Subject: Root grapple bucket for compact tractors

Hello,

We sell loader attachments to smallholders and landscapers with 25 to 40 hp tractors. They keep asking for a root grapple bucket: a bucket with a hydraulic jaw above it. It picks up brush, small bales and logs from 600 mm long, and lets loose soil fall out. It is not for digging stumps. We expect to sell 1,000 a year and need a works cost below 1,500 dollars.

It must carry 600 kg spread across its width, even right at the front edge, with a factor of 1.5 on yield. The jaw should open at least 750 mm at the tips, and press there with 4,000 N when shut and 3,000 N wide open. It must hold its load with the tractor's valve centred, and must not drop freely if a hose bursts.

The front tyres measure 1,100 mm over the outside, so please clear at least that. Stay within 1,400 mm over the steelwork, 1,150 mm front to back with the jaw shut, and 200 kg.

It hangs on a hook-and-pin carrier. At the top is a 38 mm round bar, 1,100 mm long. Below are two 20 mm thick lugs, 1,040 mm apart, with 28 mm holes for 25 mm pins, secured by 10 mm linchpins. The lugs' front faces lie 20 mm behind the bar's centre. On some carriers the holes are 381 mm below the bar, on others 470 mm; neither has anything at the other height. We want one product for both.

The tractor gives one double-acting circuit with its relief valve at 207 bar. Its 1/2 inch ISO 5675 sockets are up to 1.2 m from the grapple's top left corner. The grapple will live outdoors in mud and rain, and its owners have a grease gun.

Regards,
Purchasing

**Design reasoning**

**What the brief asks of the steel**

600 kg is 5,900 N; I rate the bucket at 6,700 N. The jaw's design case is a stalled cylinder at 207 bar. Everything from its pins to the claw tips must bear that.

**Decisions**

1. **An open floor of six plates on edge.** A closed 6 mm floor of 1.2 × 0.65 m would add 37 kg and keep the soil. Six 8 mm tines at 242.2 mm pitch leave gaps of 234 mm. A 600 mm log is longer than two pitches, so when it lies across the floor it rests on at least two tines. One lying along a gap could tip through the 535 mm between lower beam and ties, so a 40 × 8 mm cross bar halfway leaves 248 mm on each side, less than half the log's length. With a fifth of the rated load on its middle, a bar sees 1,340 × 234 / 4 / 427 = 184 MPa. Each tine is one L-shaped plate, so floor and back need no joint between them. The two outer ones are the side plates.

2. **Two square beams join the tines.** The inner tines are notched round the lower beam, which leaves about 60 mm of plate at the notch's upper corner. With 6,700 N shared by six tips, that section sees 1,117 × 730 / (8 × 60² / 6) = 170 MPa, against 355 MPa yield. Five ties behind the tips help neighbours to share an uneven load.

3. **One cylinder in the middle.** Two cylinders of 35.4 mm bore would give the same force and let each claw find its own grip. They would also double the barrels, rods, seals, cylinder pins and hoses. The cost aim settles it: one cylinder, with a cross tube joining two claws.

4. **Bore 50, rod 30, stroke 136 mm.** The push is 20.7 × π × 50² / 4 = 40.6 kN. Its line passes 116 mm from the hinge when shut and 73 mm when open. The far edge of the claw tip is 745 mm from the hinge, so the tips press with 6,310 N shut and 3,970 N open, before friction. A 150 mm stroke from the same shut position would bring the linkage within 13° of dead centre and cut the open lever to about 37 mm. I stop at 136 mm, which swings the jaw 69.8°. The rod is safe in buckling: π² × 206,000 × 39,800 / 526² = 292 kN.

5. **The piston ends the travel both ways.** It lands on the gland when the jaw is shut and on the cap when it is open, so a stalled cylinder's force stays inside it. Bent horns stand 1.5° behind the open claws, for a jaw that is forced further.

6. **A stiffener behind the cross tube.** The lugs load the 76 × 8 mm tube near its middle. Alone, and simply supported at the claws, it would see 20,300 × 441 / 26,350 = 340 MPa. A bent 8 mm plate between the claws takes much of this.

7. **12 mm claws and lugs.** With the stall shared and square to the tips, each claw sees about 240 MPa at its tooth roots. In 8 mm plate that would be about 355 MPa, right at yield.

8. **A heavier top beam.** The cylinder pushes at its middle and the hinges react 490 mm to each side: 20,300 × 446 / 62,300 = 145 MPa in bending with a 6 mm wall. The lower beam has 4 mm.

9. **A mount for both carriers.** Two 20 mm hooks have 40 mm seats for the bar, and ramps that lead it in. Below each are two pins, at 381 and 470 mm, so one product fits both carriers. With the load at the tips, the lower mounts take 6,700 × 814 / 381 = 14.3 kN, or about 8 kN a side with the bucket's own weight.

10. **Pivots that can be greased and replaced.** Four 29.75 mm pins run in bronze bushes, each with a nipple in its end. Bush pressure at the cylinder is 40,600 / (2 × 25 × 30) = 27 MPa. Thrust washers locate the jaw at one hinge. The other floats 5 mm each way, for welding tolerance.

11. **A 1.6 mm restrictor in each port.** Even with 207 bar across it, one passes only about 16 l/min, so the 0.27 l stroke takes at least about a second. The restrictors sit in the cylinder's ports, so they still act if a hose bursts.

12. **Hoses kept off the carrier.** They run through a guide behind the tower and a clip on the top beam. A sprung hanger on the left carries them toward the tractor.

**How each family is made at 1,000 a year**

This volume does not pay for casting patterns or press dies, so the pieces come from plate, tube, bar and wire.

- **Tines, claws, lugs, ears, cheeks, hooks, mounts and the other flat plates:** laser-cut S355 plate. Bearing seats are machined, not laser-cut.
- **Beams and cross tube:** sawn S355 tube. The top beam has a 10 mm drain near each end of its lowest corner.
- **Stiffener, stops, cover:** laser-cut and bent. The cover is S235, the others S355.
- **Bosses, sleeves, eyes, mount pins, cylinder cap, cover posts:** turned S355, because they are welded.
- **Port blocks:** milled S355.
- **Barrel:** S355 tube, honed after its port and posts are welded on; the mouth is then bored and threaded.
- **Rod, piston, gland, pivot pins:** turned C45. The rod is chromed and preheated for its weld; the pins are zinc plated.
- **Bushes:** turned phosphor bronze.
- **Hose guide and hanger:** bent S355 wire, and spring steel hardened after bending.
- **Finish:** powder coat on the weldments, with bores and threads masked.

**Bought:** seals, guide bands, screws, nuts, washers, grease nipples, restrictors, hoses with crimped ends, their fabric sleeve, hose clip, couplers and warning plate.

**Order of assembly**

1. Jig the beams, tines, side plates, ties and cross bars, and weld.
2. Add hooks, stop ribs, tower, ears and bosses, with the bosses on a mandrel. Then add the stops, the hose guide and the mounts.
3. Weld the jaw: lugs on the tube, then stiffener, claws, gussets, sleeves and the lugs' bosses. Bore both sleeves in line.
4. Weld the vents of the lower beam and cross tube shut. Coat both weldments, then press in the bushes.
5. Weld port and posts to the barrel, hone it and finish its mouth, then weld on the cap, eye and second port.
6. Weld the second eye to the rod, and bore both eyes. Coat the outside, then press in the bushes. Fit gland, piston and nut to the rod, slide it in, and secure the gland with thread-locking compound. Test for leaks at 1.5 times the rating.
7. Pin the jaw to the frame, then the cylinder to both.
8. Fit hoses, cover, hanger, clip, warning plate and couplers. Grease, and cycle the jaw.

**Check against the brief**

| Target | Verdict |
|---|---|
| 600 kg at the front edge, factor 1.5 | Tines met: factor 2.1 at 6,700 N, evenly spread. Welds and mounts to be proof loaded |
| Opening 750 mm | Met: 842 mm, which also admits small bales of about 360 × 460 mm in section; the grip on brush is to be tried |
| 4,000 N shut, 3,000 N open | Met: 6,310 and 3,970 N before friction; friction may take the open figure to about 3,800 N |
| Holds with the valve centred | To be tested; trapped oil holds it, with no latch |
| No free drop on a burst hose | To be tested; restrictors fitted |
| Clears 1,100 mm, within 1,400 mm | Met: 1,219 mm over the side plates, 1,245 mm over the hanger's screws |
| Depth 1,150 mm | Met: 1,019 mm from mount pins to claws |
| 200 kg | Met by estimate: I aimed at 162 kg, and the pieces add up to about 178 kg |
| Logs from 600 mm, soil falls out | Met on the floor: logs lying across it rest on the tines, and thin ones lying along a gap rest on the cross bars, with 248 mm open on each side. With the bucket rolled back, a thin log whose end lies on the lower beam may still slide out between the beams if the jaw doesn't hold it: the openings there are 234 × 332 mm. Not met in that position until they get mesh or close bars |
| Both carriers | Heights and widths match; the pins swing into their holes with almost no play, so to be tried on both |
| Sockets within 1.2 m | Met with the bucket level: the hanger's loop stands 0.5 m above that corner, so a socket can be 1.2 + 0.5 = 1.7 m from it, and the hoses reach about 2.0 m beyond the hanger. Whether the other 0.3 m is slack enough for tilting is to be tried on a loader |
| Outdoor use | Coated, drained and greased; life to be tested |
| Below 1,500 dollars | Not costed; one cylinder and cut plate serve it, but the works cost has to be worked out before release |

**Weak spots**

- The whole stall on one claw tip, square to it, gives an estimated 470 MPa, over the 355 MPa yield, and a slight set. That fails the design case, so the claws must be cut from a stronger steel such as S690, or made deeper at the teeth.
- Raking with the claws at 12 kN would nearly double the trapped pressure, and there is no relief valve on the grapple. Pushes that force the jaw open should stay below about 6 kN when it is shut, and 4 kN near wide open. The grapple is bought to grip and carry, but this stays open. The tractor's one circuit has no return line to drain such a valve, so the buyer must be asked whether one can be added; if not, the cylinder, its fittings and the jaw must be sized for the trapped pressure. A yellow warning plate on the top beam's rear face, toward the driver, forbids raking or pushing with the claws, and the manual must too, but neither limits the pressure.
- Grip is weakest wide open, the price of a short linkage.

design.py (build123d, millimetres) builds the pieces and their assembly, and ends with product, the parts list, where each made piece names the folder of its shop programs. Its other words: bodies: what moves as one, the first standing still; joins: how the copies of a body hold; joints: a tree, each at 0 in the pose drawn; holds_by: the pair that keeps a setting, or hand, or load; flexible: thin and springy; stops: copies that meet at the end of a range; loops: pins that close a linkage; cables: drawn only; order: each copy with the way it comes from, and how far; show: about six seconds of the product at work; part_of: the larger machine; in_place: wound, tied or threaded where it sits; carries: the load of its use; yearly: how many are made in a year; spec: the ratings, loads, sizes and flows of such a product. Part 1 of 2:

FILE: design.py
"""Root grapple bucket, 48 in, with one cylinder, for a hook-and-pin tractor loader."""
from math import acos, atan2, cos, degrees, dist, pi, radians, sin, tan

from build123d import *


# Plate thicknesses; the weld beads are listed as joins and not drawn
THIN, PLATE, THICK = 6, 8, 10
CLAW_T = 12  # claws and lugs are thicker than the tines, for the cylinder's full force
FIT, TUBE_FIT = 0.4, 1.2  # play of a cut notch or hole round a turned or cut piece, and round a rolled tube

# Tines: x forward of the heel, z above the ground
WIDTH, TINES = 1219, 6
TINE_PITCH = (WIDTH - PLATE) / (TINES - 1)
HEEL_X, HEEL_Z, LEAN = 98, 50, 14
TINE_H, KNEE_X, KNEE_V, KNEE_R = 107, 238, 198, 45
NOSE_X, NOSE_R, TIP_X, TIP_R = 657, 140, 890, 4
STEPS, STEP_X, STEP_PITCH, STEP_RISE, STEP_LEAN, STEP_SLOPE = 4, 640, 58, 7, 2, 2
TIP_Z = TINE_H + STEPS * (STEP_RISE + STEP_SLOPE)
TIE_FRONT, TIE_SLOPE = (808, 108), 12
TIE_W = 150
CROSS_AT, CROSS_W = (393, 95), 40  # midway between the lower beam and the ties
SIDE_HOLE_X, SIDE_HOLE_Z, SIDE_HOLE_PITCH, SIDE_HOLE_D, SIDE_HOLE_CORE = 180, 542, 40, 8, 6.8
SIDE_HOLES = [(SIDE_HOLE_X + k * SIDE_HOLE_PITCH / 2, SIDE_HOLE_Z) for k in (-1, 1)]

# The leaning back: u forward of its rear face, v up along it from the heel
BEAM, BEAM_L, NOTCH_R, SADDLE_R = 100, WIDTH - 2 * PLATE, 7, 11
LOW_WALL, TOP_WALL, VENT_D = 4, 6, 6
DRAIN_D, DRAIN_U, DRAIN_Y = 10, 84, 570
LOW_V, TOP_V, SIDE_V, SIDE_R = 24, 456, 560, 5
DECK_V = TOP_V + BEAM

# On the top beam: u, and v from its upper face, the deck
SADDLE_U, SADDLE_SHORT, SADDLE_LONG = 20, 12, 88
HINGE_UV, EAR_R, EAR_CORNER, EAR_GAP, ARM_SLOPE = (147, 70), 50, 18, 68, 7.5
BASE_UV, TOWER_R, TOWER_GAP, TOWER_KNEE_V, TOWER_KNEE_R = (74, 170), 61, 78, 134, 80
STRIP_U, STRIP_H = 50, 80
STOP_BASE, STOP_H, STOP_W, STOP_TOP_W, BEND_R = 72, 54, EAR_GAP + 2 * THICK, 48, 14
RIB_L, RIB_H, RIB_NOSE = 48, 38, 3
SLOT_AT, STOP_GAP = 22, 1.5  # the stop stands this many degrees behind the open claw
BRACKET_Y, BRACKET_H, BRACKET_HOLE, BRACKET_D = 345, 88, (26, 64), 14
SIGN_Y, SIGN_W, SIGN_H, SIGN_T, SIGN_PITCH = -250, 160, 60, 2, 140  # the warning plate, on the beam's rear face

# Loader mount, hook and pin: hooks for a 1.5 in carrier bar, 25 mm pins 15 in and 18.5 in below it for the carrier's 10 mm linchpins
HOOK_T, BAR_D, HOOK_ROOT, HOOK_FOOT, HOOK_LEAD, RAMP_END = 20, 40, -18, 36, 5, (5, -185)
BAR_UV, HOOK_WALL, HOOK_DROP, HOOK_RISE, HOOK_R = (-45, -106), 21, 12, 44, 52
MOUNT_Y, MOUNT_U, MOUNT_W, MOUNT_V = 520, -65, 100, (-46, 118)
MOUNT_RIB_Y, MOUNT_RIB_V = 25, (-30, 114)
MOUNT_RIB_TOE, MOUNT_RIB_TOE_H = 70, 14
MOUNT_PIN_V = [DECK_V + BAR_UV[1] - drop for drop in (381, 470)]
MOUNT_PIN_D, MOUNT_PIN_L, LINCH_D, LINCH_AT = 25, 47, 11, 30
MOUNT_PIN_NOSE, MOUNT_PIN_TIP_D, MOUNT_PIN_ROOT = 25, 14, THICK + 8

# Jaw: x and z from the hinge
CLAW_Y, ROOT_R = 490, 33
BEND_X, OUTER_R, INNER, INNER_R = 621, 162, (534, 7), 130
CLAW_TIP, CLAW_TIP_R = (570, -454), 16
TEETH, TOOTH_Z, TOOTH_PITCH, TOOTH_L, TOOTH_DEPTH = 12, -158, 25, 18, 6
TUBE_AT, TUBE_D, TUBE_L = (546, -16), 76, 2 * CLAW_Y - CLAW_T
TUBE_WALL, VENT_ANGLE = 8, -40
STIFFENER_SLOPE, STIFFENER_W = 25, 95
STIFFENER_R, STIFFENER_LIP, LUG_RIB = 20, 26, 28
GUSSET_W, GUSSET_TIP_W, GUSSET_L, GUSSET_AT, GUSSET_RAKE = 260, 8, 400, 72, 88.5
ROD_AT, LUG_R, LUG_FOOT, LUG_TOE, LUG_TOE_AT = (479, 126), 35, 74, 5, 35
LUG_Y, SLOT_L = TOWER_GAP / 2 + THICK - CLAW_T / 2, LUG_FOOT + FIT - TUBE_D / 2

# Pivots: bosses are finished on the lathe and welded in on a mandrel, which the pin's play allows for; bush seats are bored after welding
PIN_D, PIN_PLAY, BOSS_D, BOSS_L, EDGE = 30, 0.25, 50, 25, 1.5
SPIGOT_D, BUSH_D, BUSH_L, BUSH_GRIP, BUSH_LEAD = 40, 36, 25, 0.08, 0.8
BUSH_BORE = PIN_D + 0.06  # the press fit closes it to the bosses' bore
LOCK_D, LOCK_AT, HINGE_LOCK_ANGLE, ROD_LOCK_ANGLE = 6.6, 16, 10, 110
EYE_D, EYE_L, EYE_FLAT = 55, 68, 23
# Two thrust washers locate the jaw at one hinge; the other floats 5 mm each way, for the weldments' tolerance
SLEEVE_L, THRUST_T = EAR_GAP - 10, 4
HINGE_PIN_L, RAM_PIN_L = EAR_GAP + 2 * (THICK + BOSS_L), TOWER_GAP + 2 * (THICK + BOSS_L)
NIPPLE_D, NIPPLE_L, NIPPLE_WELL_D, NIPPLE_WELL = 8, 5.5, 18, 6
NIPPLE_THREAD, GREASE_D, GREASE_PAST = 9, 4, 3

# Cylinder, 207 bar, of tube honed H8 after welding and chromed f7 bar: lengths along it count from the base pin
BARREL_D, BARREL_END, ROD_D = 62, 332, 30
BORE, STROKE = 50, 136
WELD_BEVEL, ROD_BEVEL, PILOT_D, PILOT_L = 4, 9, 12, 3
CAP_END, CAP_SPIGOT, CAP_BEVEL, PLUG_PLAY, POCKET_D, POCKET = 60, 20, 5, 0.1, 38, 43
PISTON_D, PISTON_L, PISTON_EDGE = BORE - 0.4, 40, 1
SEAT_D, SEAT_PLAY, STUD_D, STUD_L, FINE = 21, 0.05, 20, 27, 1.5
GLAND_HEAD, PLUG_SCREW_D, PLUG_SCREW_PCD = 10, 6, 47
GLAND_THREAD, GLAND_THREAD_L, NECK_D, NECK_L, GLAND_BORE = 56, 18, 38, 16, ROD_D + 0.3
MOUTH_D, RELIEF_D, RELIEF, LEAD_IN, GLAND_CORE = 52, 53.5, 4, 5, 54.4
GLAND_D = MOUTH_D - 0.2  # the back-up ring bridges this play
PLUG_SCREW_L, PLUG_CORE, PLUG_TAPPED, PLUG_DRILLED = 8, 5, 9.5, 11
GLAND_AT = CAP_END + CAP_SPIGOT + PISTON_L + STROKE
GLAND_L, MOUTH_L = BARREL_END - GLAND_AT, GLAND_THREAD_L + RELIEF
POST_AT, SCREW_D, SCREW_CORE = (80, 298), 10, 8.5
POST_D, POST_H, POST_THREAD, POST_DRILLED = 18, 37, 15, 20
COVER_T, COVER_W, COVER_H, COVER_R, COVER_SPAN = 3, 66, 36, 4, (54, 343)
COVER_SLANT, LIP_L, LIP_ANGLE, WASHER_T = 22, 18, 20, 2.5

# Seal grooves as (floor diameter, start, width); the piston seal's is to ISO 7425-1, the wiper's to ISO 6195 A
PISTON_SEAL, PISTON_GUIDE, PISTON_ORING = (39, 25, 4.2), (47, 7, 9.7), (24.1, 32, 3)
ROD_GUIDE, ROD_SEAL, WIPER, GLAND_ORING = (33, 22, 15), (38, 52, 7), (38, GLAND_L + GLAND_HEAD - 7, 5), (46.4, 32, 6.2)
WIPER_LAND_D, ORING_ROOM, BAND_PLAY = 35.5, 4.6, 0.06
BACK_UP_ROOM = (GLAND_ORING[0], GLAND_ORING[1] + ORING_ROOM, GLAND_ORING[2] - ORING_ROOM)  # on the O-ring's dry side

# Right-angle oil ports, G1/4 to ISO 1179-1; a screw-in restrictor in each slows the jaw both ways, and its fall if a hose bursts
PORT_AT, OIL_D, RESTRICTOR_D = (46, GLAND_AT + 10), 6, 1.6
PORT_L, PORT_W, PORT_H, PORT_SKIRT, PORT_AXIS, PORT_FACE = 28, 25, 35, 3, 19, 18
G14_D, G14_PITCH, G14_CORE, G14_L, G14_TAPPED, G14_DRILLED = 13.157, 1.337, 11.8, 12, 14.2, 21
# The hoses' swivel nuts, 9/16-18 with a 37 degree flare to ISO 8434-2; lengths count from the port's face
JIC_D, JIC_PITCH, JIC_THREAD, JIC_CONE, TAIL_L = 14.29, 1.411, (11, 19), [(12, 19), (7.5, 22)], 52

# Hoses (1/4 in to SAE 100R16, least bend radius 50) and their guides
GUIDE_D, HANGER_D, HOSE_D = 8, 10, 14
SLEEVED_D = 36  # the sleeve is drawn without its wrinkles
GUIDE_U, GUIDE_V, GUIDE_LEG = -38, 102, 40
CLIP_U, CLIP_Y, CLIP_SCREW_D, CLIP_SCREW_L, CLIP_CORE = 20, 220, 6, 8, 5  # the hose clip's screw, in the deck
CLIP_D, CLIP_W, CLIP_WALL, CLIP_T, CLIP_REACH = 2 * HOSE_D, 15, 2.5, 1.6, 28
HANGER_L, HANGER_LEAN, COIL_R, COIL_TURN, COIL_TWIST, COIL_KNEE_R = 318, 2, 34, 30, 12, 15
LOOP_R, LOOP_TWIST, LOOP_TURN = 42, 6, -52
FOOT_R, FOOT_LEAN, RISER_L, CLAMP_W, CLAMP_H = 10, 4, 166, 72, 34
COUPLER_AT, COUPLER_PITCH, COUPLER_FLATS = (960, 680), 36, 27


def polar(centre, r, angle):
    return centre[0] + r * cos(radians(angle)), centre[1] + r * sin(radians(angle))


def heading(a, b):
    return degrees(atan2(b[1] - a[1], b[0] - a[0]))


def tangent(point, centre, r, hand):
    """Where a line from the point touches the circle; hand 1 is anticlockwise from the point."""
    return polar(centre, r, heading(centre, point) + hand * degrees(acos(r / dist(point, centre))))


def back(u, v):
    """x and z of a place on the leaning back."""
    return polar(polar((0, HEEL_Z), u, -LEAN), v, 90 - LEAN)


def outline(*corners):
    """A polygon; a third number rounds its corner."""
    with BuildSketch() as shape:
        Polygon(*[c[:2] for c in corners], align=None)
        for x, y, r in [c for c in corners if len(c) == 3]:
            fillet(shape.vertices().sort_by_distance((x, y, 0))[0], r)
    return shape.sketch


def revolved(*profile):
    """A turned shape from (diameter, z) corners."""
    with BuildPart() as shape:
        with BuildSketch(Plane.XZ):
            Polygon(*[(d / 2, z) for d, z in profile], align=None)
        revolve(axis=Axis.Z)
    return shape.part


HINGE, BASE = [back(u, DECK_V + v) for u, v in (HINGE_UV, BASE_UV)]
ROD_PIN = (HINGE[0] + ROD_AT[0], HINGE[1] + ROD_AT[1])
RAM_L, RAM_TILT = dist(BASE, ROD_PIN), heading(BASE, ROD_PIN)
ROD_L = RAM_L - EYE_FLAT - GLAND_AT
# The jaw is open when the piston lands on the cap.
TOWER, LEVER = dist(HINGE, BASE), dist(HINGE, ROD_PIN)
OPEN_HEADING = heading(HINGE, BASE) - degrees(acos((TOWER ** 2 + LEVER ** 2 - (RAM_L - STROKE) ** 2) / (2 * TOWER * LEVER)))
OPEN, ROD_PIN_OPEN = OPEN_HEADING - heading(HINGE, ROD_PIN), polar(HINGE, LEVER, OPEN_HEADING)
# The stop's face lies along the back of a claw that is forced further.
STOP_ANGLE = OPEN + STOP_GAP
STOP_X = ((EAR_R + THIN + BEND_R) * cos(radians(STOP_ANGLE)) - ROOT_R - THIN - BEND_R) / sin(radians(STOP_ANGLE))
ON_AXIS = (Align.CENTER, Align.CENTER, Align.MIN)


# ---- Lower frame: plates lie in XY, about their middle plane ----

def tine_outline(top_v):
    steps = []
    for i in range(STEPS):
        x, z = STEP_X + i * STEP_PITCH, TINE_H + i * (STEP_RISE + STEP_SLOPE)
        steps += [(x, z), (x + STEP_LEAN, z + STEP_RISE)]
    return outline(back(0, 0), (HEEL_X, 0), (NOSE_X, 0, NOSE_R), (TIP_X, TIP_Z, TIP_R), *steps[::-1],
                   (KNEE_X, TINE_H, KNEE_R), (*back(BEAM, KNEE_V), KNEE_R), back(BEAM, top_v), back(0, top_v))


def make_side_plate():
    with BuildPart() as plate:
        with BuildSketch() as shape:
            add(tine_outline(SIDE_V))
            fillet(shape.vertices().sort_by(Axis.Y)[-2:], SIDE_R)
            with Locations(*SIDE_HOLES):
                Circle(SIDE_HOLE_D / 2, mode=Mode.SUBTRACT)
        extrude(amount=PLATE / 2, both=True)
    return plate.part


def make_tine():
    with BuildPart() as plate:
        with BuildSketch():
            add(tine_outline(TOP_V))
            with Locations(back(0, LOW_V + BEAM / 2)):
                RectangleRounded(2 * BEAM, BEAM + TUBE_FIT, NOTCH_R, rotation=-LEAN, mode=Mode.SUBTRACT)
        extrude(amount=PLATE / 2, both=True)
    return plate.part


def square_tube(wall):
    with BuildPart() as beam:
        with BuildSketch():
            RectangleRounded(BEAM, BEAM, 2 * wall)
            RectangleRounded(BEAM - 2 * wall, BEAM - 2 * wall, wall, mode=Mode.SUBTRACT)
        extrude(amount=BEAM_L / 2, both=True)
    return beam.part


def make_lower_beam():
    with BuildPart() as beam:
        add(square_tube(LOW_WALL))
        with Locations(Plane.XZ.offset(BEAM / 2)):
            Hole(VENT_D / 2, 2 * LOW_WALL)
    return beam.part


DRAINS = [(DRAIN_U - BEAM / 2, -BEAM / 2, y) for y in (-DRAIN_Y, DRAIN_Y)]
CLIP_HOLE = (CLIP_U - BEAM / 2, BEAM / 2, -CLIP_Y)
SIGN_HOLES = [(-BEAM / 2, 0, k * SIGN_PITCH / 2 - SIGN_Y) for k in (-1, 1)]


def make_top_beam():
    """Water that gets in by the side plate's holes leaves by a drain at each end, in the leaning beam's lowest corner."""
    with BuildPart() as beam:
        add(square_tube(TOP_WALL))
        with Locations(*[Plane(at, z_dir=(0, -1, 0)) for at in DRAINS]):
            Hole(DRAIN_D / 2, 2 * TOP_WALL)
        with Locations(Plane(CLIP_HOLE, z_dir=(0, 1, 0)), *[Plane(at, z_dir=(-1, 0, 0)) for at in SIGN_HOLES]):
            Hole(CLIP_SCREW_D / 2, 2 * TOP_WALL)
    return beam.part


def make_tie():
    with BuildPart() as plate:
        Box(TIE_W, TINE_PITCH - PLATE - FIT, THIN)
    return plate.part


def make_cross_bar():
    """Carries a short log that lies along the gap."""
    with BuildPart() as plate:
        Box(CROSS_W, TINE_PITCH - PLATE - FIT, PLATE)
    return plate.part


def saddle(rear):
    """Straddles the top beam: down its front, and this far down its rear."""
    return [(-SADDLE_U, -rear), (-TUBE_FIT / 2, -rear), (-TUBE_FIT / 2, 0, SADDLE_R),
            (BEAM + TUBE_FIT / 2, 0, SADDLE_R), (BEAM + TUBE_FIT / 2, -SADDLE_LONG)]


def make_ear():
    slope = LEAN + ARM_SLOPE
    crown, toe = polar(HINGE_UV, EAR_R, 90 + slope), (BEAM + SADDLE_U, -SADDLE_LONG)
    shoulder = (-SADDLE_U, crown[1] - (crown[0] + SADDLE_U) * tan(radians(slope)), EAR_CORNER)
    with BuildPart() as plate:
        with BuildSketch():
            add(outline(*saddle(SADDLE_SHORT), toe, tangent(toe, HINGE_UV, EAR_R, 1), crown, shoulder))
            with Locations(HINGE_UV):
                Circle(EAR_R)
                Circle((SPIGOT_D + FIT) / 2, mode=Mode.SUBTRACT)
        extrude(amount=THICK / 2, both=True)
    return plate.part


def make_cheek():
    """Its rear leg leads the cylinder's moment into the beam's rear wall"""
    knee, toe = (-SADDLE_U, TOWER_KNEE_V), (BASE_UV[0] + TOWER_R, -SADDLE_LONG)
    with BuildPart() as plate:
        with BuildSketch():
            add(outline(*saddle(SADDLE_LONG), toe, polar(BASE_UV, TOWER_R, 0), tangent(knee, BASE_UV, TOWER_R, -1),
                        (*knee, TOWER_KNEE_R)))
            with Locations(BASE_UV):
                Circle(TOWER_R)
                Circle((SPIGOT_D + FIT) / 2, mode=Mode.SUBTRACT)
        extrude(amount=THICK / 2, both=True)
    return plate.part


def make_tower_strip():
    """Spaces the cheeks, and braces them sideways."""
    with BuildPart() as plate:
        Box(TOWER_GAP, STRIP_H, PLATE)
    return plate.part


def angle_section(t, r, leg, angle, lip):
    """Bent plate: a leg along -x from the origin, a bend upward, and a lip."""
    centre = (0, t + r)
    with BuildSketch() as section:
        with BuildLine():
            Line((-leg, 0), (0, 0))
            bend = CenterArc(centre, t + r, -90, angle)
            edge = PolarLine(bend @ 1, lip, angle)
            end = PolarLine(edge @ 1, t, angle + 90)
            Line(end @ 1, polar(centre, r, angle - 90))
            CenterArc(centre, r, -90, angle)
            Polyline((0, t), (-leg, t), (-leg, 0))
        make_face()
    return section.sketch


def make_stop():
    """Bridges a pair of ears, slotted for its rib; it backs the open claw against blows."""
    root = polar((0, THIN + BEND_R), THIN + BEND_R, STOP_ANGLE - 90)
    face = Plane(origin=root, x_dir=polar((0, 0), 1, STOP_ANGLE), z_dir=polar((0, 0), 1, STOP_ANGLE + 90))
    with BuildPart() as stop:
        with BuildSketch():
            add(angle_section(THIN, BEND_R, STOP_BASE, STOP_ANGLE, STOP_H))
        extrude(amount=STOP_W / 2, both=True)
        with BuildSketch(face):
            Polygon((0, STOP_W / 2), (STOP_H, STOP_TOP_W / 2), (STOP_H, STOP_W / 2), align=None)
            mirror(about=Plane.XZ)
        extrude(amount=THIN, mode=Mode.SUBTRACT)
        with Locations((-SLOT_AT, 0)):
            Box(STOP_BASE, THIN, THICK + FIT, align=(Align.MAX, Align.MIN, Align.CENTER), mode=Mode.SUBTRACT)
    return stop.part


def make_stop_rib():
    """Backs the stop's face, and goes down through its slot to stand on the deck."""
    root, slope = polar((0, THIN + BEND_R), BEND_R, STOP_ANGLE - 90), LEAN + ARM_SLOPE
    top = polar(root, RIB_H, STOP_ANGLE)
    head = [(-SLOT_AT - FIT, 0), (-SLOT_AT - FIT, THIN + FIT), (0, THIN + FIT), root, top, polar(top, RIB_NOSE, STOP_ANGLE + 90),
            (-RIB_L, THIN), (-STOP_BASE, THIN)]
    on_deck = [polar(polar(HINGE_UV, STOP_X + x, slope), EAR_R + y, slope + 90) for x, y in head]
    with BuildPart() as plate:
        with BuildSketch():
            add(outline((2 * TOP_WALL, 0), (BEAM - 2 * TOP_WALL, 0), *on_deck))
        extrude(amount=THICK / 2, both=True)
    return plate.part


def make_hose_bracket():
    with BuildPart() as plate:
        with BuildSketch():
            add(outline((0, 0), (BEAM, 0), (BEAM, BRACKET_H, 3), (0, BRACKET_H, 3)))
            with Locations(BRACKET_HOLE):
                Circle(BRACKET_D / 2, mode=Mode.SUBTRACT)
        extrude(amount=PLATE / 2, both=True)
    return plate.part


def make_hook():
    """The carrier's bar slides up the back, and the ramp leads it into the seat."""
    u, v = BAR_UV
    tip, rear = v - HOOK_DROP, u - BAR_D / 2 - HOOK_WALL
    lip = [(rear, tip, 8), (u - BAR_D / 2 - HOOK_LEAD, tip), (u - BAR_D / 2, tip + HOOK_LEAD), (u - BAR_D / 2, v)]
    ramp = [(u + BAR_D / 2, v), (*RAMP_END, 3), (HOOK_FOOT, -BEAM)]
    with BuildPart() as plate:
        with BuildSketch():
            add(outline(*lip, *ramp, (0, -BEAM, SADDLE_R), (0, HOOK_ROOT), (rear, v + HOOK_RISE, HOOK_R)))
            with Locations(BAR_UV):
                Circle(BAR_D / 2, mode=Mode.SUBTRACT)
        extrude(amount=HOOK_T / 2, both=True)
    return plate.part


def make_mount_plate():
    with BuildPart() as plate:
        with BuildSketch():
            with Locations((0, sum(MOUNT_V) / 2)):
                RectangleRounded(MOUNT_W, MOUNT_V[1] - MOUNT_V[0], 3)
            with Locations(*[(0, v) for v in MOUNT_PIN_V]):
                Circle((MOUNT_PIN_D + FIT) / 2, mode=Mode.SUBTRACT)
        extrude(amount=THICK / 2, both=True)
    return plate.part


def make_mount_rib():
    rear, (low, high) = MOUNT_U + THICK, MOUNT_RIB_V
    with BuildPart() as plate:
        with BuildSketch():
            add(outline((rear, low), (rear / 2, low), (MOUNT_RIB_TOE, LOW_V - MOUNT_RIB_TOE_H), (MOUNT_RIB_TOE, LOW_V),
                        (0, LOW_V, NOTCH_R), (0, LOW_V + BEAM - 2 * LOW_WALL), (rear, high)))
        extrude(amount=THICK / 2, both=True)
    return plate.part

def make_mount_pin():
    """Its long nose swings into the carrier's hole; its root stands out in front of the plate, for the weld."""
    with BuildPart() as pin:
        add(revolved((0, -MOUNT_PIN_ROOT), (MOUNT_PIN_D, -MOUNT_PIN_ROOT), (MOUNT_PIN_D, MOUNT_PIN_L - MOUNT_PIN_NOSE),
                     (MOUNT_PIN_TIP_D, MOUNT_PIN_L), (0, MOUNT_PIN_L)))
        with Locations((0, 0, LINCH_AT)):
            Cylinder(LINCH_D / 2, MOUNT_PIN_D, rotation=(0, 90, 0), mode=Mode.SUBTRACT)
    return pin.part


# ---- Hose guides: bent wire, starting along z and bending toward x ----

GUIDE_R = (TOWER_GAP - GUIDE_D) / 2
GUIDE_MOVES = [("FEED", GUIDE_LEG), ("BEND", 180, GUIDE_R), ("FEED", GUIDE_LEG)]

# The hanger is a spring: a closed eye round both clamp screws, one coil that lets it sway, and a pigtail for the hoses.
HANGER_MOVES = [("FEED", SIDE_HOLE_PITCH), ("BEND", 180, FOOT_R), ("FEED", SIDE_HOLE_PITCH), ("BEND", 90 - FOOT_LEAN, FOOT_R),
                ("FEED", RISER_L), ("TURN", COIL_TURN), ("BEND", 90 + FOOT_LEAN, COIL_KNEE_R),
                ("TURN", 90), ("BEND", 180, COIL_R), ("TURN", COIL_TWIST), ("BEND", 180, COIL_R), ("TURN", 90 + COIL_TWIST),
                ("BEND", 90 - HANGER_LEAN, COIL_KNEE_R), ("FEED", HANGER_L), ("TURN", LOOP_TURN), ("BEND", 90, LOOP_R),
                ("TURN", LOOP_TWIST), ("BEND", 180, LOOP_R), ("TURN", 2 * LOOP_TWIST), ("BEND", 180, LOOP_R)]


def bent_wire(d, moves):
    at, way, toward = Vector(), Vector(0, 0, 1), Vector(1, 0, 0)
    with BuildPart() as wire:
        with BuildLine() as path:
            for move, amount, *radius in moves:
                if move == "FEED":
                    at = Line(at, at + way * amount) @ 1
                elif move == "TURN":
                    toward = toward.rotate(Axis((0, 0, 0), way), amount)
                else:
                    axis, centre = Axis((0, 0, 0), way.cross(toward)), at + toward * radius[0]
                    at = ThreePointArc(*[centre - toward.rotate(axis, amount * k) * radius[0] for k in (0, 0.5, 1)]) @ 1
                    way, toward = way.rotate(axis, amount), toward.rotate(axis, amount)
        with BuildSketch():
            Circle(d / 2)
        sweep(path=path.line)
    return wire.part


def make_hose_guide():
    return bent_wire(GUIDE_D, GUIDE_MOVES)


def make_hanger():
    return bent_wire(HANGER_D, HANGER_MOVES)


def make_hanger_clamp():
    with BuildPart() as plate:
        with BuildSketch():
            RectangleRounded(CLAMP_W, CLAMP_H, SIDE_R)
            with GridLocations(SIDE_HOLE_PITCH, 0, 2, 1):
                Circle(SIDE_HOLE_D / 2 + 0.5, mode=Mode.SUBTRACT)
        extrude(amount=PLATE / 2, both=True)
    return plate.part


# ---- Jaw ----

def make_claw():
    crown = polar((0, 0), ROOT_R, 90 + ARM_SLOPE)
    knee = (BEND_X, crown[1] + (BEND_X - crown[0]) * tan(radians(ARM_SLOPE)))
    inner_tip = tangent(INNER, CLAW_TIP, CLAW_TIP_R, 1)
    rake = heading(INNER, inner_tip)
    with BuildPart() as plate:
        with BuildSketch():
            add(outline(crown, tangent(INNER, (0, 0), ROOT_R, -1), (*INNER, INNER_R), inner_tip,
                        tangent(knee, CLAW_TIP, CLAW_TIP_R, -1), (*knee, OUTER_R)))
            Circle(ROOT_R)
            with Locations(CLAW_TIP):
                Circle(CLAW_TIP_R)
            Circle((BOSS_D + FIT) / 2, mode=Mode.SUBTRACT)
            with Locations(*[Location(polar(INNER, INNER[1] - TOOTH_Z + i * TOOTH_PITCH, rake), rake) for i in range(TEETH)]):
                Polygon((-TOOTH_L, 0), (0, -TOOTH_DEPTH), (0, TOOTH_DEPTH), align=None, mode=Mode.SUBTRACT)
        extrude(amount=CLAW_T / 2, both=True)
    return plate.part


def make_cross_tube():
    with BuildPart() as tube:
        Cylinder(TUBE_D / 2, TUBE_L)
        Hole(TUBE_D / 2 - TUBE_WALL)
        with Locations(Plane.XZ.offset(TUBE_D / 2)):
            Hole(VENT_D / 2, 2 * TUBE_WALL)
    return tube.part


def make_stiffener():
    """Slotted from its front edge for the lugs."""
    with BuildPart() as plate:
        with BuildSketch():
            add(angle_section(PLATE, STIFFENER_R, STIFFENER_W, 90, STIFFENER_LIP))
        extrude(amount=TUBE_L / 2, both=True)
        with Locations((-STIFFENER_W, PLATE / 2, -LUG_Y), (-STIFFENER_W, PLATE / 2, LUG_Y)):
            Box(2 * SLOT_L, PLATE, CLAW_T + TUBE_FIT, mode=Mode.SUBTRACT)
    return plate.part


def make_gusset():
    with BuildPart() as plate:
        with BuildSketch():
            Polygon((0, 0), (GUSSET_L, 0), (GUSSET_L, GUSSET_TIP_W), (0, GUSSET_W), align=None)
        extrude(amount=THIN / 2, both=True)
    return plate.part


def make_lug():
    """About the rod pin. It grips half of the cross tube, and runs on under the stiffener as a rib."""
    tube, lip = (TUBE_AT[0] - ROD_AT[0], TUBE_AT[1] - ROD_AT[1]), TUBE_D / 2 + STIFFENER_W + STIFFENER_R - FIT
    root = [(LUG_FOOT, -PLATE / 2), (LUG_FOOT, PLATE / 2), (lip, PLATE / 2, STIFFENER_R), (lip, PLATE / 2 + LUG_RIB)]
    heel, *rib = [(*polar(polar(tube, behind, 180 - STIFFENER_SLOPE), below, 270 - STIFFENER_SLOPE), *r) for behind, below, *r in root]
    toe, tail = [polar(tube, TUBE_D / 2 + LUG_TOE, LUG_TOE_AT + turn) for turn in (0, 180)]
    with BuildPart() as plate:
        with BuildSketch():
            add(outline(heel, *rib, tail, toe, tangent(toe, (0, 0), LUG_R, 1), tangent(heel, (0, 0), LUG_R, -1)))
            Circle(LUG_R)
            Circle((SPIGOT_D + FIT) / 2, mode=Mode.SUBTRACT)
            with Locations(polar(tube, TUBE_FIT / 2, LUG_TOE_AT - 90)):  # the notch's crown sits on the tube, and its tips stand clear
                Circle((TUBE_D + TUBE_FIT) / 2, mode=Mode.SUBTRACT)
        extrude(amount=CLAW_T / 2, both=True)
    return plate.part


# ---- Pivots: turned about z ----

def make_boss():
    with BuildPart() as boss:
        Cylinder(BOSS_D / 2, BOSS_L, align=ON_AXIS)
        chamfer(boss.edges().sort_by(Axis.Z)[-1], EDGE)
        with Locations((0, 0, -THICK)):
            Cylinder(SPIGOT_D / 2, THICK, align=ON_AXIS)
        Hole(PIN_D / 2)
    return boss.part


def make_lock_boss():
    with BuildPart() as boss:
        add(make_boss())
        with Locations((0, 0, LOCK_AT)):
            Cylinder(LOCK_D / 2, BOSS_D, rotation=(0, 90, 0), mode=Mode.SUBTRACT)
    return boss.part


def make_sleeve():
    with BuildPart() as sleeve:
        Cylinder(BOSS_D / 2, SLEEVE_L)
        Hole(BUSH_D / 2)
    return sleeve.part


def make_bush():
    with BuildPart() as bush:
        Cylinder((BUSH_D + BUSH_GRIP) / 2, BUSH_L, align=ON_AXIS)
        chamfer(bush.edges().sort_by(Axis.Z)[-1], BUSH_LEAD)
        Hole(BUSH_BORE / 2)
    return bush.part


def pivot_pin(length):
    """Grease runs from the nipple in its end to the gap between the bushes."""
    with BuildPart() as pin:
        Cylinder((PIN_D - PIN_PLAY) / 2, length)
        chamfer(pin.edges().filter_by(GeomType.CIRCLE), EDGE)
        with Locations((0, 0, BOSS_L - LOCK_AT - length / 2)):
            Cylinder(LOCK_D / 2, PIN_D, rotation=(0, 90, 0), mode=Mode.SUBTRACT)
        with Locations((0, 0, length / 2)):
            CounterBoreHole(NIPPLE_D / 2, NIPPLE_WELL_D / 2, NIPPLE_WELL, NIPPLE_WELL + NIPPLE_THREAD)
            Hole((NIPPLE_D - 1) / 2, length / 2 + GREASE_PAST)
        Cylinder(GREASE_D / 2, PIN_D, rotation=(0, 90, 0), mode=Mode.SUBTRACT)
    return pin.part


def make_cylinder_pin():
    return pivot_pin(RAM_PIN_L)


def make_hinge_pin():
    return pivot_pin(HINGE_PIN_L)


# ---- Cylinder: turned about z, ports toward x ----

def groove(floor, start, width, mouth):
    return revolved((floor, start), (mouth, start), (mouth, start + width), (floor, start + width))


def make_eye():
    with BuildPart() as eye:
        Cylinder(EYE_D / 2, EYE_L)
        Hole(BUSH_D / 2)
        split(bisect_by=Plane.YZ.offset(EYE_FLAT), keep=Keep.BOTTOM)
        with Locations(Plane.YZ.offset(EYE_FLAT)):
            Hole((PILOT_D + FIT) / 2, PILOT_L + FIT)  # centres the rod or the cap
    return eye.part


CAP_REAR = [(PILOT_D, EYE_FLAT - PILOT_L), (PILOT_D, EYE_FLAT), (BARREL_D - 2 * CAP_BEVEL, EYE_FLAT), (BARREL_D, EYE_FLAT + CAP_BEVEL)]


def make_cap():
    """Closes the barrel, and its spigot stops the piston; the oil enters the pocket for the piston nut."""
    top, plug = CAP_END + CAP_SPIGOT, BORE - PLUG_PLAY
    with BuildPart() as cap:
        add(revolved((0, EYE_FLAT - PILOT_L), *CAP_REAR, (BARREL_D, CAP_END), (plug, CAP_END), (plug, top), (POCKET_D, top),
                     (POCKET_D, top - POCKET), (0, top - POCKET)))
        with Locations(Plane.YZ.offset(BARREL_D / 2).shift_origin((BARREL_D / 2, 0, PORT_AT[0]))):
            Hole(OIL_D / 2, BARREL_D / 2)
    return cap.part


# The mouth is wider than the bore as far as the piston's stop, so that its seal goes in clear of the port's edge.
BARREL_MOUTH = [(GLAND_CORE, BARREL_END - MOUTH_L), (MOUTH_D, BARREL_END - MOUTH_L - LEAD_IN), (MOUTH_D, GLAND_AT), (BORE, GLAND_AT - LEAD_IN)]


def make_barrel():
    with BuildPart() as barrel:
        add(revolved((BORE, CAP_END), (BARREL_D - 2 * WELD_BEVEL, CAP_END), (BARREL_D, CAP_END + WELD_BEVEL), (BARREL_D, BARREL_END),
                     (GLAND_THREAD, BARREL_END), (GLAND_THREAD, BARREL_END - MOUTH_L), *BARREL_MOUTH))
        with Locations(Plane.YZ.offset(BARREL_D / 2).shift_origin((BARREL_D / 2, 0, PORT_AT[1]))):
            Hole(OIL_D / 2, BARREL_D / 2)
    return barrel.part


def make_port():
    """x along the cylinder, z = 0 on the barrel's crown; the thread faces the base."""
    with BuildPart() as port:
        with BuildSketch(Plane.YZ.offset(-PORT_FACE)):
            with Locations((0, PORT_H / 2 - PORT_SKIRT)):
                Rectangle(PORT_W, PORT_H)
            with Locations((0, -BARREL_D / 2)):
                Circle(BARREL_D / 2, mode=Mode.SUBTRACT)
        extrude(amount=PORT_L)
        with Locations(Plane((-PORT_FACE, 0, PORT_AXIS), z_dir=(-1, 0, 0))):
            CounterBoreHole(G14_CORE / 2, G14_D / 2, G14_TAPPED, G14_DRILLED)
        with Locations((0, 0, PORT_AXIS)):
            Cylinder(OIL_D / 2, PORT_H, align=(Align.CENTER, Align.CENTER, Align.MAX), mode=Mode.SUBTRACT)
    return port.part


def make_post():
    with BuildPart() as post:
        Cylinder(POST_D / 2, POST_H, align=ON_AXIS)
        with Locations((0, 0, POST_H)):
            CounterBoreHole(SCREW_CORE / 2, SCREW_D / 2, POST_THREAD, POST_DRILLED)
    return post.part


# Thread for the nut, seat for the piston, and the shoulder at z = 0 with its lead-in for the seals
ROD_STUD = [(STUD_D - 2 * FINE, -PISTON_L - STUD_L), (STUD_D, FINE - PISTON_L - STUD_L), (STUD_D, 6 - PISTON_L),
            (SEAT_D - SEAT_PLAY, 9 - PISTON_L), (SEAT_D - SEAT_PLAY, 0), (ROD_D - 1.2, 0), (ROD_D, 3)]
# The pilot for the eye, and a bevel that the weld fills from the pilot out to the rod's full diameter
ROD_NOSE = [(PILOT_D, ROD_L + PILOT_L), (PILOT_D, ROD_L), (ROD_D, ROD_L - ROD_BEVEL)]


def make_rod():
    return revolved((0, ROD_STUD[0][1]), *ROD_STUD, *ROD_NOSE[::-1], (0, ROD_L + PILOT_L))


def make_piston():
    with BuildPart() as piston:
        Cylinder(PISTON_D / 2, PISTON_L, align=ON_AXIS)
        chamfer(piston.edges().filter_by(GeomType.CIRCLE), PISTON_EDGE)
        Hole(SEAT_D / 2)
        add([groove(*PISTON_SEAL, BORE), groove(*PISTON_GUIDE, BORE), groove(*PISTON_ORING, SEAT_D)], mode=Mode.SUBTRACT)
    return piston.part


# z = 0 is the face that stops the piston; oil reaches it round the neck.
GLAND_OUTSIDE = [(NECK_D, 0), (NECK_D, NECK_L), (GLAND_D - 2, NECK_L), (GLAND_D, NECK_L + 3), (GLAND_D, GLAND_L - GLAND_THREAD_L),
                 (GLAND_THREAD - 2 * FINE, GLAND_L - GLAND_THREAD_L), (GLAND_THREAD, GLAND_L - GLAND_THREAD_L + FINE),
                 (GLAND_THREAD, GLAND_L), (BARREL_D, GLAND_L)]


def make_gland():
    """The two holes in its face take the pin spanner, and then a screw each against dirt."""
    top = GLAND_L + GLAND_HEAD
    with BuildPart() as gland:
        add(revolved((GLAND_BORE, 0), *GLAND_OUTSIDE, (BARREL_D, top), (GLAND_BORE, top)))
        add([groove(*GLAND_ORING, MOUTH_D), groove(RELIEF_D, GLAND_L - RELIEF, RELIEF, BARREL_D)], mode=Mode.SUBTRACT)
        add([groove(*g, ROD_D) for g in (ROD_GUIDE, ROD_SEAL, WIPER)], mode=Mode.SUBTRACT)
        with Locations((0, 0, top)):
            Hole(WIPER_LAND_D / 2, top - WIPER[1])
            with PolarLocations(PLUG_SCREW_PCD / 2, 2):
                CounterBoreHole(PLUG_CORE / 2, PLUG_SCREW_D / 2, PLUG_TAPPED, PLUG_DRILLED)
    return gland.part


def make_cover():
    """x along the cylinder, z = 0 under the top."""
    rear, front = COVER_SPAN
    flat, lip_root = COVER_W / 2 - COVER_T - COVER_R, rear - COVER_T
    with BuildPart() as cover:
        with BuildSketch(Plane.YZ.offset(rear)):
            with Locations((0, COVER_T - COVER_H)):
                RectangleRounded(COVER_W, 2 * COVER_H, COVER_R + COVER_T)
                RectangleRounded(COVER_W - 2 * COVER_T, 2 * (COVER_H - COVER_T), COVER_R, mode=Mode.SUBTRACT)
        extrude(amount=front - rear)
        with BuildSketch(Plane.XZ):
            low = COVER_T - COVER_H
            add(outline((rear, -COVER_R), (rear, -2 * COVER_H), (front, -2 * COVER_H), (front, low), (rear + COVER_SLANT / 2, low, COVER_SLANT)))
        extrude(amount=COVER_W, both=True, mode=Mode.SUBTRACT)
        with BuildSketch(Plane.XZ):
            with BuildLine():
                root = Line((rear, COVER_T / 2), (lip_root, COVER_T / 2))
                bend = JernArc(root @ 1, root % 1, COVER_R + COVER_T / 2, -LIP_ANGLE)
                PolarLine(bend @ 1, LIP_L, 180 - LIP_ANGLE)
            trace(line_width=COVER_T)
        extrude(amount=flat, both=True)
        with Locations(*[(x, 0, COVER_T) for x in POST_AT]):
            Hole(SCREW_D / 2 + 0.5)
    return cover.part


# ---- Bought parts ----

def make_screw(d, length, flats, head):
    with BuildPart() as screw:
        with BuildSketch():
            RegularPolygon(flats / 2, 6, major_radius=False)
        extrude(amount=head)
        with Locations((0, 0, -length)):
            Cylinder(d / 2, length, align=ON_AXIS)
    return screw.part


def make_lock_nut(d, flats, body, height):
    with BuildPart() as nut:
        with BuildSketch():
            RegularPolygon(flats / 2, 6, major_radius=False)
        extrude(amount=body)
        Cylinder(0.45 * flats, height, align=ON_AXIS)
        Hole(d / 2)
    return nut.part


def make_nipple():
    with BuildPart() as nipple:
        add(make_screw(NIPPLE_D, NIPPLE_L, 9, 3))
        add(revolved((0, 3), (5, 3), (5, 6), (6.5, 7.5), (6.5, 8.5), (4.5, 10.5), (0, 10.5)))
    return nipple.part


def make_oring(bore, cord):
    with BuildPart() as ring:
        Torus((bore + cord) / 2, cord / 2)
    return ring.part


def make_split_ring(floor, start, width, face):
    """Its scarf cut is drawn as a square gap"""
    with BuildPart() as band:
        add(groove(floor, start + 0.1, width - 0.2, face))
        with Locations((-face / 2, 0, start)):
            Box(10, 0.5, width, align=ON_AXIS, mode=Mode.SUBTRACT)
    return band.part


def make_u_cup(floor, start, width, face):
    """Its lips are open toward the oil, at z = start."""
    a, b, middle = start + 0.4, start + width - 0.3, (floor + face) / 2
    return revolved((face - 0.6, a), (face + 1.8, a), (middle, a + 4), (floor - 1.8, a), (floor + 0.6, a), (floor, b), (face + 0.2, b))


def make_piston_seal(floor, start, width, face):
    """The slide ring and the rubber ring under it are drawn as one, pressed into the bore"""
    a, b = start + 0.2, start + width - 0.2
    return revolved((floor, a), (face - 1, a), (face + 1.5, a + 1.3), (face + 1.5, b - 1.3), (face - 1, b), (floor, b))


def make_wiper(floor, start, width, face):
    """Its lip stands out of the gland, drawn into the rod."""
    a, b = start + 0.1, start + width - 0.1
    return revolved((floor, a), (floor, b), (WIPER_LAND_D - 0.5, b), (face + 1, a + 8), (face - 1.2, a + 8), (face - 1.2, a + 7),
                    (face + 1, a + 3), (face + 1, a))


def make_restrictor():
    """The seal that is captive under its hexagon is not drawn"""
    with BuildPart() as adaptor:
        add(make_screw(G14_D, G14_L, 19, 8))
        add(revolved((0, 8), (JIC_D, 8), (JIC_D, JIC_THREAD[1]), *JIC_CONE, (0, JIC_CONE[1][1])))
        Hole(RESTRICTOR_D / 2)
        with Locations((0, 0, JIC_CONE[1][1])):
            Hole(OIL_D / 2, JIC_CONE[1][1] + G14_L - 3)
    return adaptor.part


def make_hose_end():
    """The swivel nut and the crimped stem are drawn as one"""
    start, end = JIC_THREAD
    with BuildPart() as fitting:
        with BuildSketch(Plane.XY.offset(start)):
            RegularPolygon(19 / 2, 6, major_radius=False)
        extrude(amount=15)
        add(revolved((0, start), (11, start), (11, 30), (18, 30), (18, TAIL_L), (0, TAIL_L)))
        add(revolved((0, start), (JIC_D, start), (JIC_D, end), *JIC_CONE, (0, JIC_CONE[1][1])), mode=Mode.SUBTRACT)
        with Locations((0, 0, TAIL_L)):
            Hole(2, TAIL_L)
    return fitting.part


def make_hose_clip():
    """Squeezes the sleeve onto both hoses. Its band and rubber lining are drawn as one"""
    with BuildPart() as clip:
        with BuildSketch(Plane.XZ):
            with Locations((-CLIP_REACH, 0)):
                Rectangle(CLIP_REACH + CLIP_W / 2, CLIP_T, align=Align.MIN)
            with Locations((-CLIP_REACH, CLIP_D / 2 + CLIP_WALL)):
                Circle(CLIP_D / 2 + CLIP_WALL)
                Circle(CLIP_D / 2, mode=Mode.SUBTRACT)
        extrude(amount=CLIP_W / 2, both=True)
        Hole(CLIP_SCREW_D / 2 + 0.2)
    return clip.part


def make_warning_plate():
    """x up, y across the width; its engraved words are not drawn"""
    with BuildPart() as plate:
        with BuildSketch():
            RectangleRounded(SIGN_H, SIGN_W, 3)
            with GridLocations(0, SIGN_PITCH, 1, 2):
                Circle(CLIP_SCREW_D / 2 + 0.2, mode=Mode.SUBTRACT)
        extrude(amount=SIGN_T)
    return plate.part


def make_coupler():
    """Male tip to ISO 5675, 1/2 in; the hose enters at z = 0."""
    with BuildPart() as tip:
        add(revolved((0, 0), (18, 0), (18, 22), (23.6, 22), (23.6, 44), (20.5, 46), (20.5, 49), (23.6, 51), (20.5, 54), (20.5, 62), (0, 62)))
        with BuildSketch(Plane.XY.offset(22)):
            RegularPolygon(COUPLER_FLATS / 2, 6, major_radius=False, rotation=30)
        extrude(amount=14)
    return tip.part


# ---- Places ----

BACK = Pos(0, 0, HEEL_Z) * Rot(0, LEAN, 0)
DECK = BACK * Pos(0, 0, DECK_V)
JAW = Pos(HINGE[0], 0, HINGE[1])
RAM = Pos(BASE[0], 0, BASE[1]) * Rot(0, -RAM_TILT, 0)
HANDS = (-1, 1)

TINE_Y = [(i - (TINES - 1) / 2) * TINE_PITCH for i in range(TINES)]


def upright(y, at=(0, 0), angle=0):
    """Stands a plate or a pivot across the width, its origin at (x, z), turned up by the angle."""
    return Pos(at[0], y, at[1]) * Rot(90, 0, 0) * Rot(0, 0, angle)


def along(s):
    """On the cylinder's axis: z along it, x up."""
    return RAM * Pos(s, 0, 0) * Rot(0, 90, 0) * Rot(0, 0, 180)


def on_barrel(s, h=0):
    return RAM * Pos(s, 0, BARREL_D / 2 + h)


def spot(place, *offset):
    return list((place * Pos(*offset)).position)


def way(place, *direction):
    return list((place * Pos(*direction)).position - place.position)


FLIP = Rot(180, 0, 0)
ACROSS = Rot(0, 90, 0)
# Each pivot: z points from the lock boss to the plain one, x along the cross bolt; and the length of its pin.
PIVOTS = [(upright(-CLAW_Y, HINGE, HINGE_LOCK_ANGLE), HINGE_PIN_L), (upright(CLAW_Y, HINGE, HINGE_LOCK_ANGLE) * FLIP, HINGE_PIN_L),
          (upright(0, BASE, 90 - LEAN) * FLIP, RAM_PIN_L), (upright(0, ROD_PIN, ROD_LOCK_ANGLE) * FLIP, RAM_PIN_L)]
LOCKS = [p * Pos(0, 0, BOSS_L - LOCK_AT - length / 2) * ACROSS for p, length in PIVOTS]
EYES = [upright(0, BASE, RAM_TILT), upright(0, ROD_PIN, RAM_TILT) * Rot(0, 180, 0)]

BUSHED = [(PIVOTS[0][0], SLEEVE_L), (PIVOTS[1][0], SLEEVE_L), (EYES[0], EYE_L), (EYES[1], EYE_L)]
STOPS = [upright(h * CLAW_Y, HINGE, ARM_SLOPE) * Pos(STOP_X, EAR_R) for h in HANDS]
MOUNTS = [BACK * Pos(MOUNT_U, h * MOUNT_Y, 0) * Rot(0, -90, 0) * Rot(0, 0, -90) for h in HANDS]
HANGER = Pos(SIDE_HOLES[1][0], (WIDTH + HANGER_D) / 2, SIDE_HOLE_Z + FOOT_R) * Rot(0, -90, 0) * Rot(0, 0, 180)
CLAMP_Y = WIDTH / 2 + HANGER_D + PLATE
CLIP = DECK * Pos(CLIP_U, CLIP_Y, 0)
SIGN = DECK * Pos(0, SIGN_Y, -BEAM / 2) * Rot(0, -90, 0)
GUSSET_TOP = polar(TUBE_AT, TUBE_D / 2, -GUSSET_AT)
TAILS = [on_barrel(s - PORT_FACE, PORT_AXIS) * Rot(0, -90, 0) for s in PORT_AT]
COUPLERS = [Pos(*COUPLER_AT, COUPLER_FLATS / 2) * Pos(0, h * COUPLER_PITCH / 2, 0) * ACROSS for h in HANDS]

if __name__ == "__main__":
    side_plate, tine, tie, ear, cheek = make_side_plate(), make_tine(), make_tie(), make_ear(), make_cheek()
    stop, stop_rib, hook, mount_plate, mount_rib = make_stop(), make_stop_rib(), make_hook(), make_mount_plate(), make_mount_rib()
    mount_pin, claw, gusset, lug, sleeve, eye = make_mount_pin(), make_claw(), make_gusset(), make_lug(), make_sleeve(), make_eye()
    boss, lock_boss, bush, hinge_pin, cylinder_pin = make_boss(), make_lock_boss(), make_bush(), make_hinge_pin(), make_cylinder_pin()
    port, post, hose_end, coupler, nipple = make_port(), make_post(), make_hose_end(), make_coupler(), make_nipple()
    screw, bolt, nut = make_screw(SCREW_D, 16, 16, 6.4), make_screw(6, 60, 10, 4), make_lock_nut(6, 10, 5.2, 7)
    washer, clamp_washer, clamp_screw = groove(10.7, 0, WASHER_T, 16.6), groove(8.7, 0, WASHER_T, 13.5), make_screw(SIDE_HOLE_D, 30, 13, 5.3)
    restrictor, plug_screw, thrust_washer = make_restrictor(), make_screw(PLUG_SCREW_D, PLUG_SCREW_L, 10, 4), groove(31, 0, THRUST_T, 56)
    gland, piston = along(GLAND_AT), along(GLAND_AT - PISTON_L)
    cross_bar, plate_screw = make_cross_bar(), make_screw(CLIP_SCREW_D, CLIP_SCREW_L, 10, 4)
    assembly = Compound(children=[
        *[upright(y) * side_plate for y in (TINE_Y[0], TINE_Y[-1])],  # Side plate
        *[upright(y) * tine for y in TINE_Y[1:-1]],  # Tine
        BACK * upright(0, (BEAM / 2, LOW_V + BEAM / 2)) * make_lower_beam(),  # Lower beam-1
        BACK * upright(0, (BEAM / 2, TOP_V + BEAM / 2)) * make_top_beam(),  # Top beam-1
        *[Pos(TIE_FRONT[0], y + TINE_PITCH / 2, TIE_FRONT[1]) * Rot(0, -TIE_SLOPE, 0) * Pos(-TIE_W / 2, 0, 0) * tie for y in TINE_Y[:-1]],  # Tie
        *[Pos(CROSS_AT[0], y + TINE_PITCH / 2, CROSS_AT[1]) * cross_bar for y in TINE_Y[:-1]],  # Cross bar
        *[DECK * upright(h * CLAW_Y + k * (EAR_GAP + THICK) / 2) * ear for h in HANDS for k in HANDS],  # Ear
        *[p * stop for p in STOPS],  # Stop
        *[DECK * upright(h * CLAW_Y) * stop_rib for h in HANDS],  # Stop rib
        *[DECK * upright(h * (TOWER_GAP + THICK) / 2) * cheek for h in HANDS],  # Cheek
        DECK * Pos(STRIP_U, 0, STRIP_H / 2) * Rot(90, 90, 0) * make_tower_strip(),  # Tower strip-1
        *[DECK * upright(h * MOUNT_Y) * hook for h in HANDS],  # Hook
        *[p * Pos(0, 0, -THICK / 2) * mount_plate for p in MOUNTS],  # Mount plate
        *[BACK * upright(h * MOUNT_Y + k * MOUNT_RIB_Y) * mount_rib for h in HANDS for k in HANDS],  # Mount rib
        *[p * Pos(0, v) * mount_pin for p in MOUNTS for v in MOUNT_PIN_V],  # Mount pin
        DECK * upright(BRACKET_Y) * make_hose_bracket(),  # Hose bracket-1
        DECK * Pos(GUIDE_U + GUIDE_LEG, -GUIDE_R, GUIDE_V) * Rot(0, -90, 0) * Rot(0, 0, 90) * make_hose_guide(),  # Hose guide-1
        HANGER * make_hanger(),  # Hanger-1
        upright(CLAMP_Y - PLATE / 2, (SIDE_HOLE_X, SIDE_HOLE_Z)) * make_hanger_clamp(),  # Hanger clamp-1
        *[JAW * upright(h * CLAW_Y) * claw for h in HANDS],  # Claw
        *[p * sleeve for p, _ in PIVOTS[:2]],  # Sleeve
        JAW * upright(0, TUBE_AT, VENT_ANGLE) * make_cross_tube(),  # Cross tube-1
        JAW * upright(0, TUBE_AT, 180 - STIFFENER_SLOPE) * Pos(TUBE_D / 2 + STIFFENER_W, -PLATE / 2) * make_stiffener(),  # Stiffener-1
        *[JAW * upright(h * TUBE_L / 2, GUSSET_TOP, -GUSSET_RAKE) * Pos(0, THIN / 2) * Rot(h * 90, 0, 0) * gusset for h in HANDS],  # Gusset
        *[upright(h * LUG_Y, ROD_PIN) * lug for h in HANDS],  # Lug
        *[p * Pos(0, 0, length / 2 - BOSS_L) * boss for p, length in PIVOTS],  # Boss
        *[p * FLIP * Pos(0, 0, length / 2 - BOSS_L) * lock_boss for p, length in PIVOTS],  # Lock boss
        *[p * turn * Pos(0, 0, -length / 2) * bush for p, length in BUSHED for turn in (Rot(), FLIP)],  # Bush
        *[PIVOTS[1][0] * turn * Pos(0, 0, (EAR_GAP + SLEEVE_L) / 4 - THRUST_T / 2) * thrust_washer for turn in (Rot(), FLIP)],  # Thrust washer
        *[p * hinge_pin for p, _ in PIVOTS[:2]],  # Hinge pin
        *[p * cylinder_pin for p, _ in PIVOTS[2:]],  # Cylinder pin
        *[p * Pos(0, 0, BOSS_D / 2) * bolt for p in LOCKS],  # Cross bolt
        *[p * FLIP * Pos(0, 0, BOSS_D / 2) * nut for p in LOCKS],  # Lock nut
        *[p * Pos(0, 0, length / 2 - NIPPLE_WELL) * nipple for p, length in PIVOTS],  # Grease nipple
        *[p * eye for p in EYES],  # Eye
        along(0) * make_cap(),  # Cap-1
        along(0) * make_barrel(),  # Barrel-1
        *[on_barrel(s) * port for s in PORT_AT],  # Port
        *[on_barrel(s) * post for s in POST_AT],  # Post
        gland * make_rod(),  # Rod-1
        piston * make_piston(),  # Piston-1
        piston * FLIP * make_lock_nut(STUD_D, 30, 18, 24),  # Piston nut-1
        piston * make_piston_seal(*PISTON_SEAL, BORE),  # Piston seal-1
        piston * make_split_ring(*PISTON_GUIDE, BORE - BAND_PLAY),  # Piston band-1
        piston * Pos(0, 0, PISTON_ORING[1] + PISTON_ORING[2] / 2) * make_oring(SEAT_D, 2),  # Piston O-ring-1
        gland * make_gland(),  # Gland-1
        gland * make_split_ring(*ROD_GUIDE, ROD_D + BAND_PLAY),  # Rod band-1
        gland * make_u_cup(*ROD_SEAL, ROD_D),  # Rod seal-1
        gland * make_wiper(*WIPER, ROD_D),  # Wiper-1
        gland * Pos(0, 0, GLAND_ORING[1] + ORING_ROOM / 2) * make_oring(46, 3.5),  # Gland O-ring-1
        gland * make_split_ring(*BACK_UP_ROOM, MOUTH_D),  # Back-up ring-1
        *[gland * Pos(h * PLUG_SCREW_PCD / 2, 0, GLAND_L + GLAND_HEAD) * plug_screw for h in HANDS],  # Gland screw
        *[p * restrictor for p in TAILS],  # Restrictor
        *[p * hose_end for p in TAILS],  # Hose end
        *[p * coupler for p in COUPLERS],  # Coupler
        on_barrel(0, POST_H) * make_cover(),  # Cover-1
        *[on_barrel(s, POST_H + COVER_T) * washer for s in POST_AT],  # Washer
        *[on_barrel(s, POST_H + COVER_T + WASHER_T) * screw for s in POST_AT],  # Screw
        *[upright(CLAMP_Y, at) * FLIP * clamp_washer for at in SIDE_HOLES],  # Clamp washer
        *[upright(CLAMP_Y + WASHER_T, at) * FLIP * clamp_screw for at in SIDE_HOLES],  # Clamp screw
        CLIP * make_hose_clip(),  # Hose clip-1
        CLIP * Pos(0, 0, CLIP_T) * make_screw(CLIP_SCREW_D, CLIP_SCREW_L, 10, 4),  # Clip screw-1
        SIGN * make_warning_plate(),  # Warning plate-1
        *[SIGN * Pos(0, h * SIGN_PITCH / 2, SIGN_T) * plate_screw for h in HANDS],  # Plate screw
    ])


# ---- Product ----

def copies(name, *numbers):
    return [f"{name}-{n}" for n in numbers]


def made(name, material="structural steel S355", finish="#125e22 paint", **more):
    return {name: {"folder": name.lower().replace(" ", "_"), "material": material, "finish": finish, **more}}
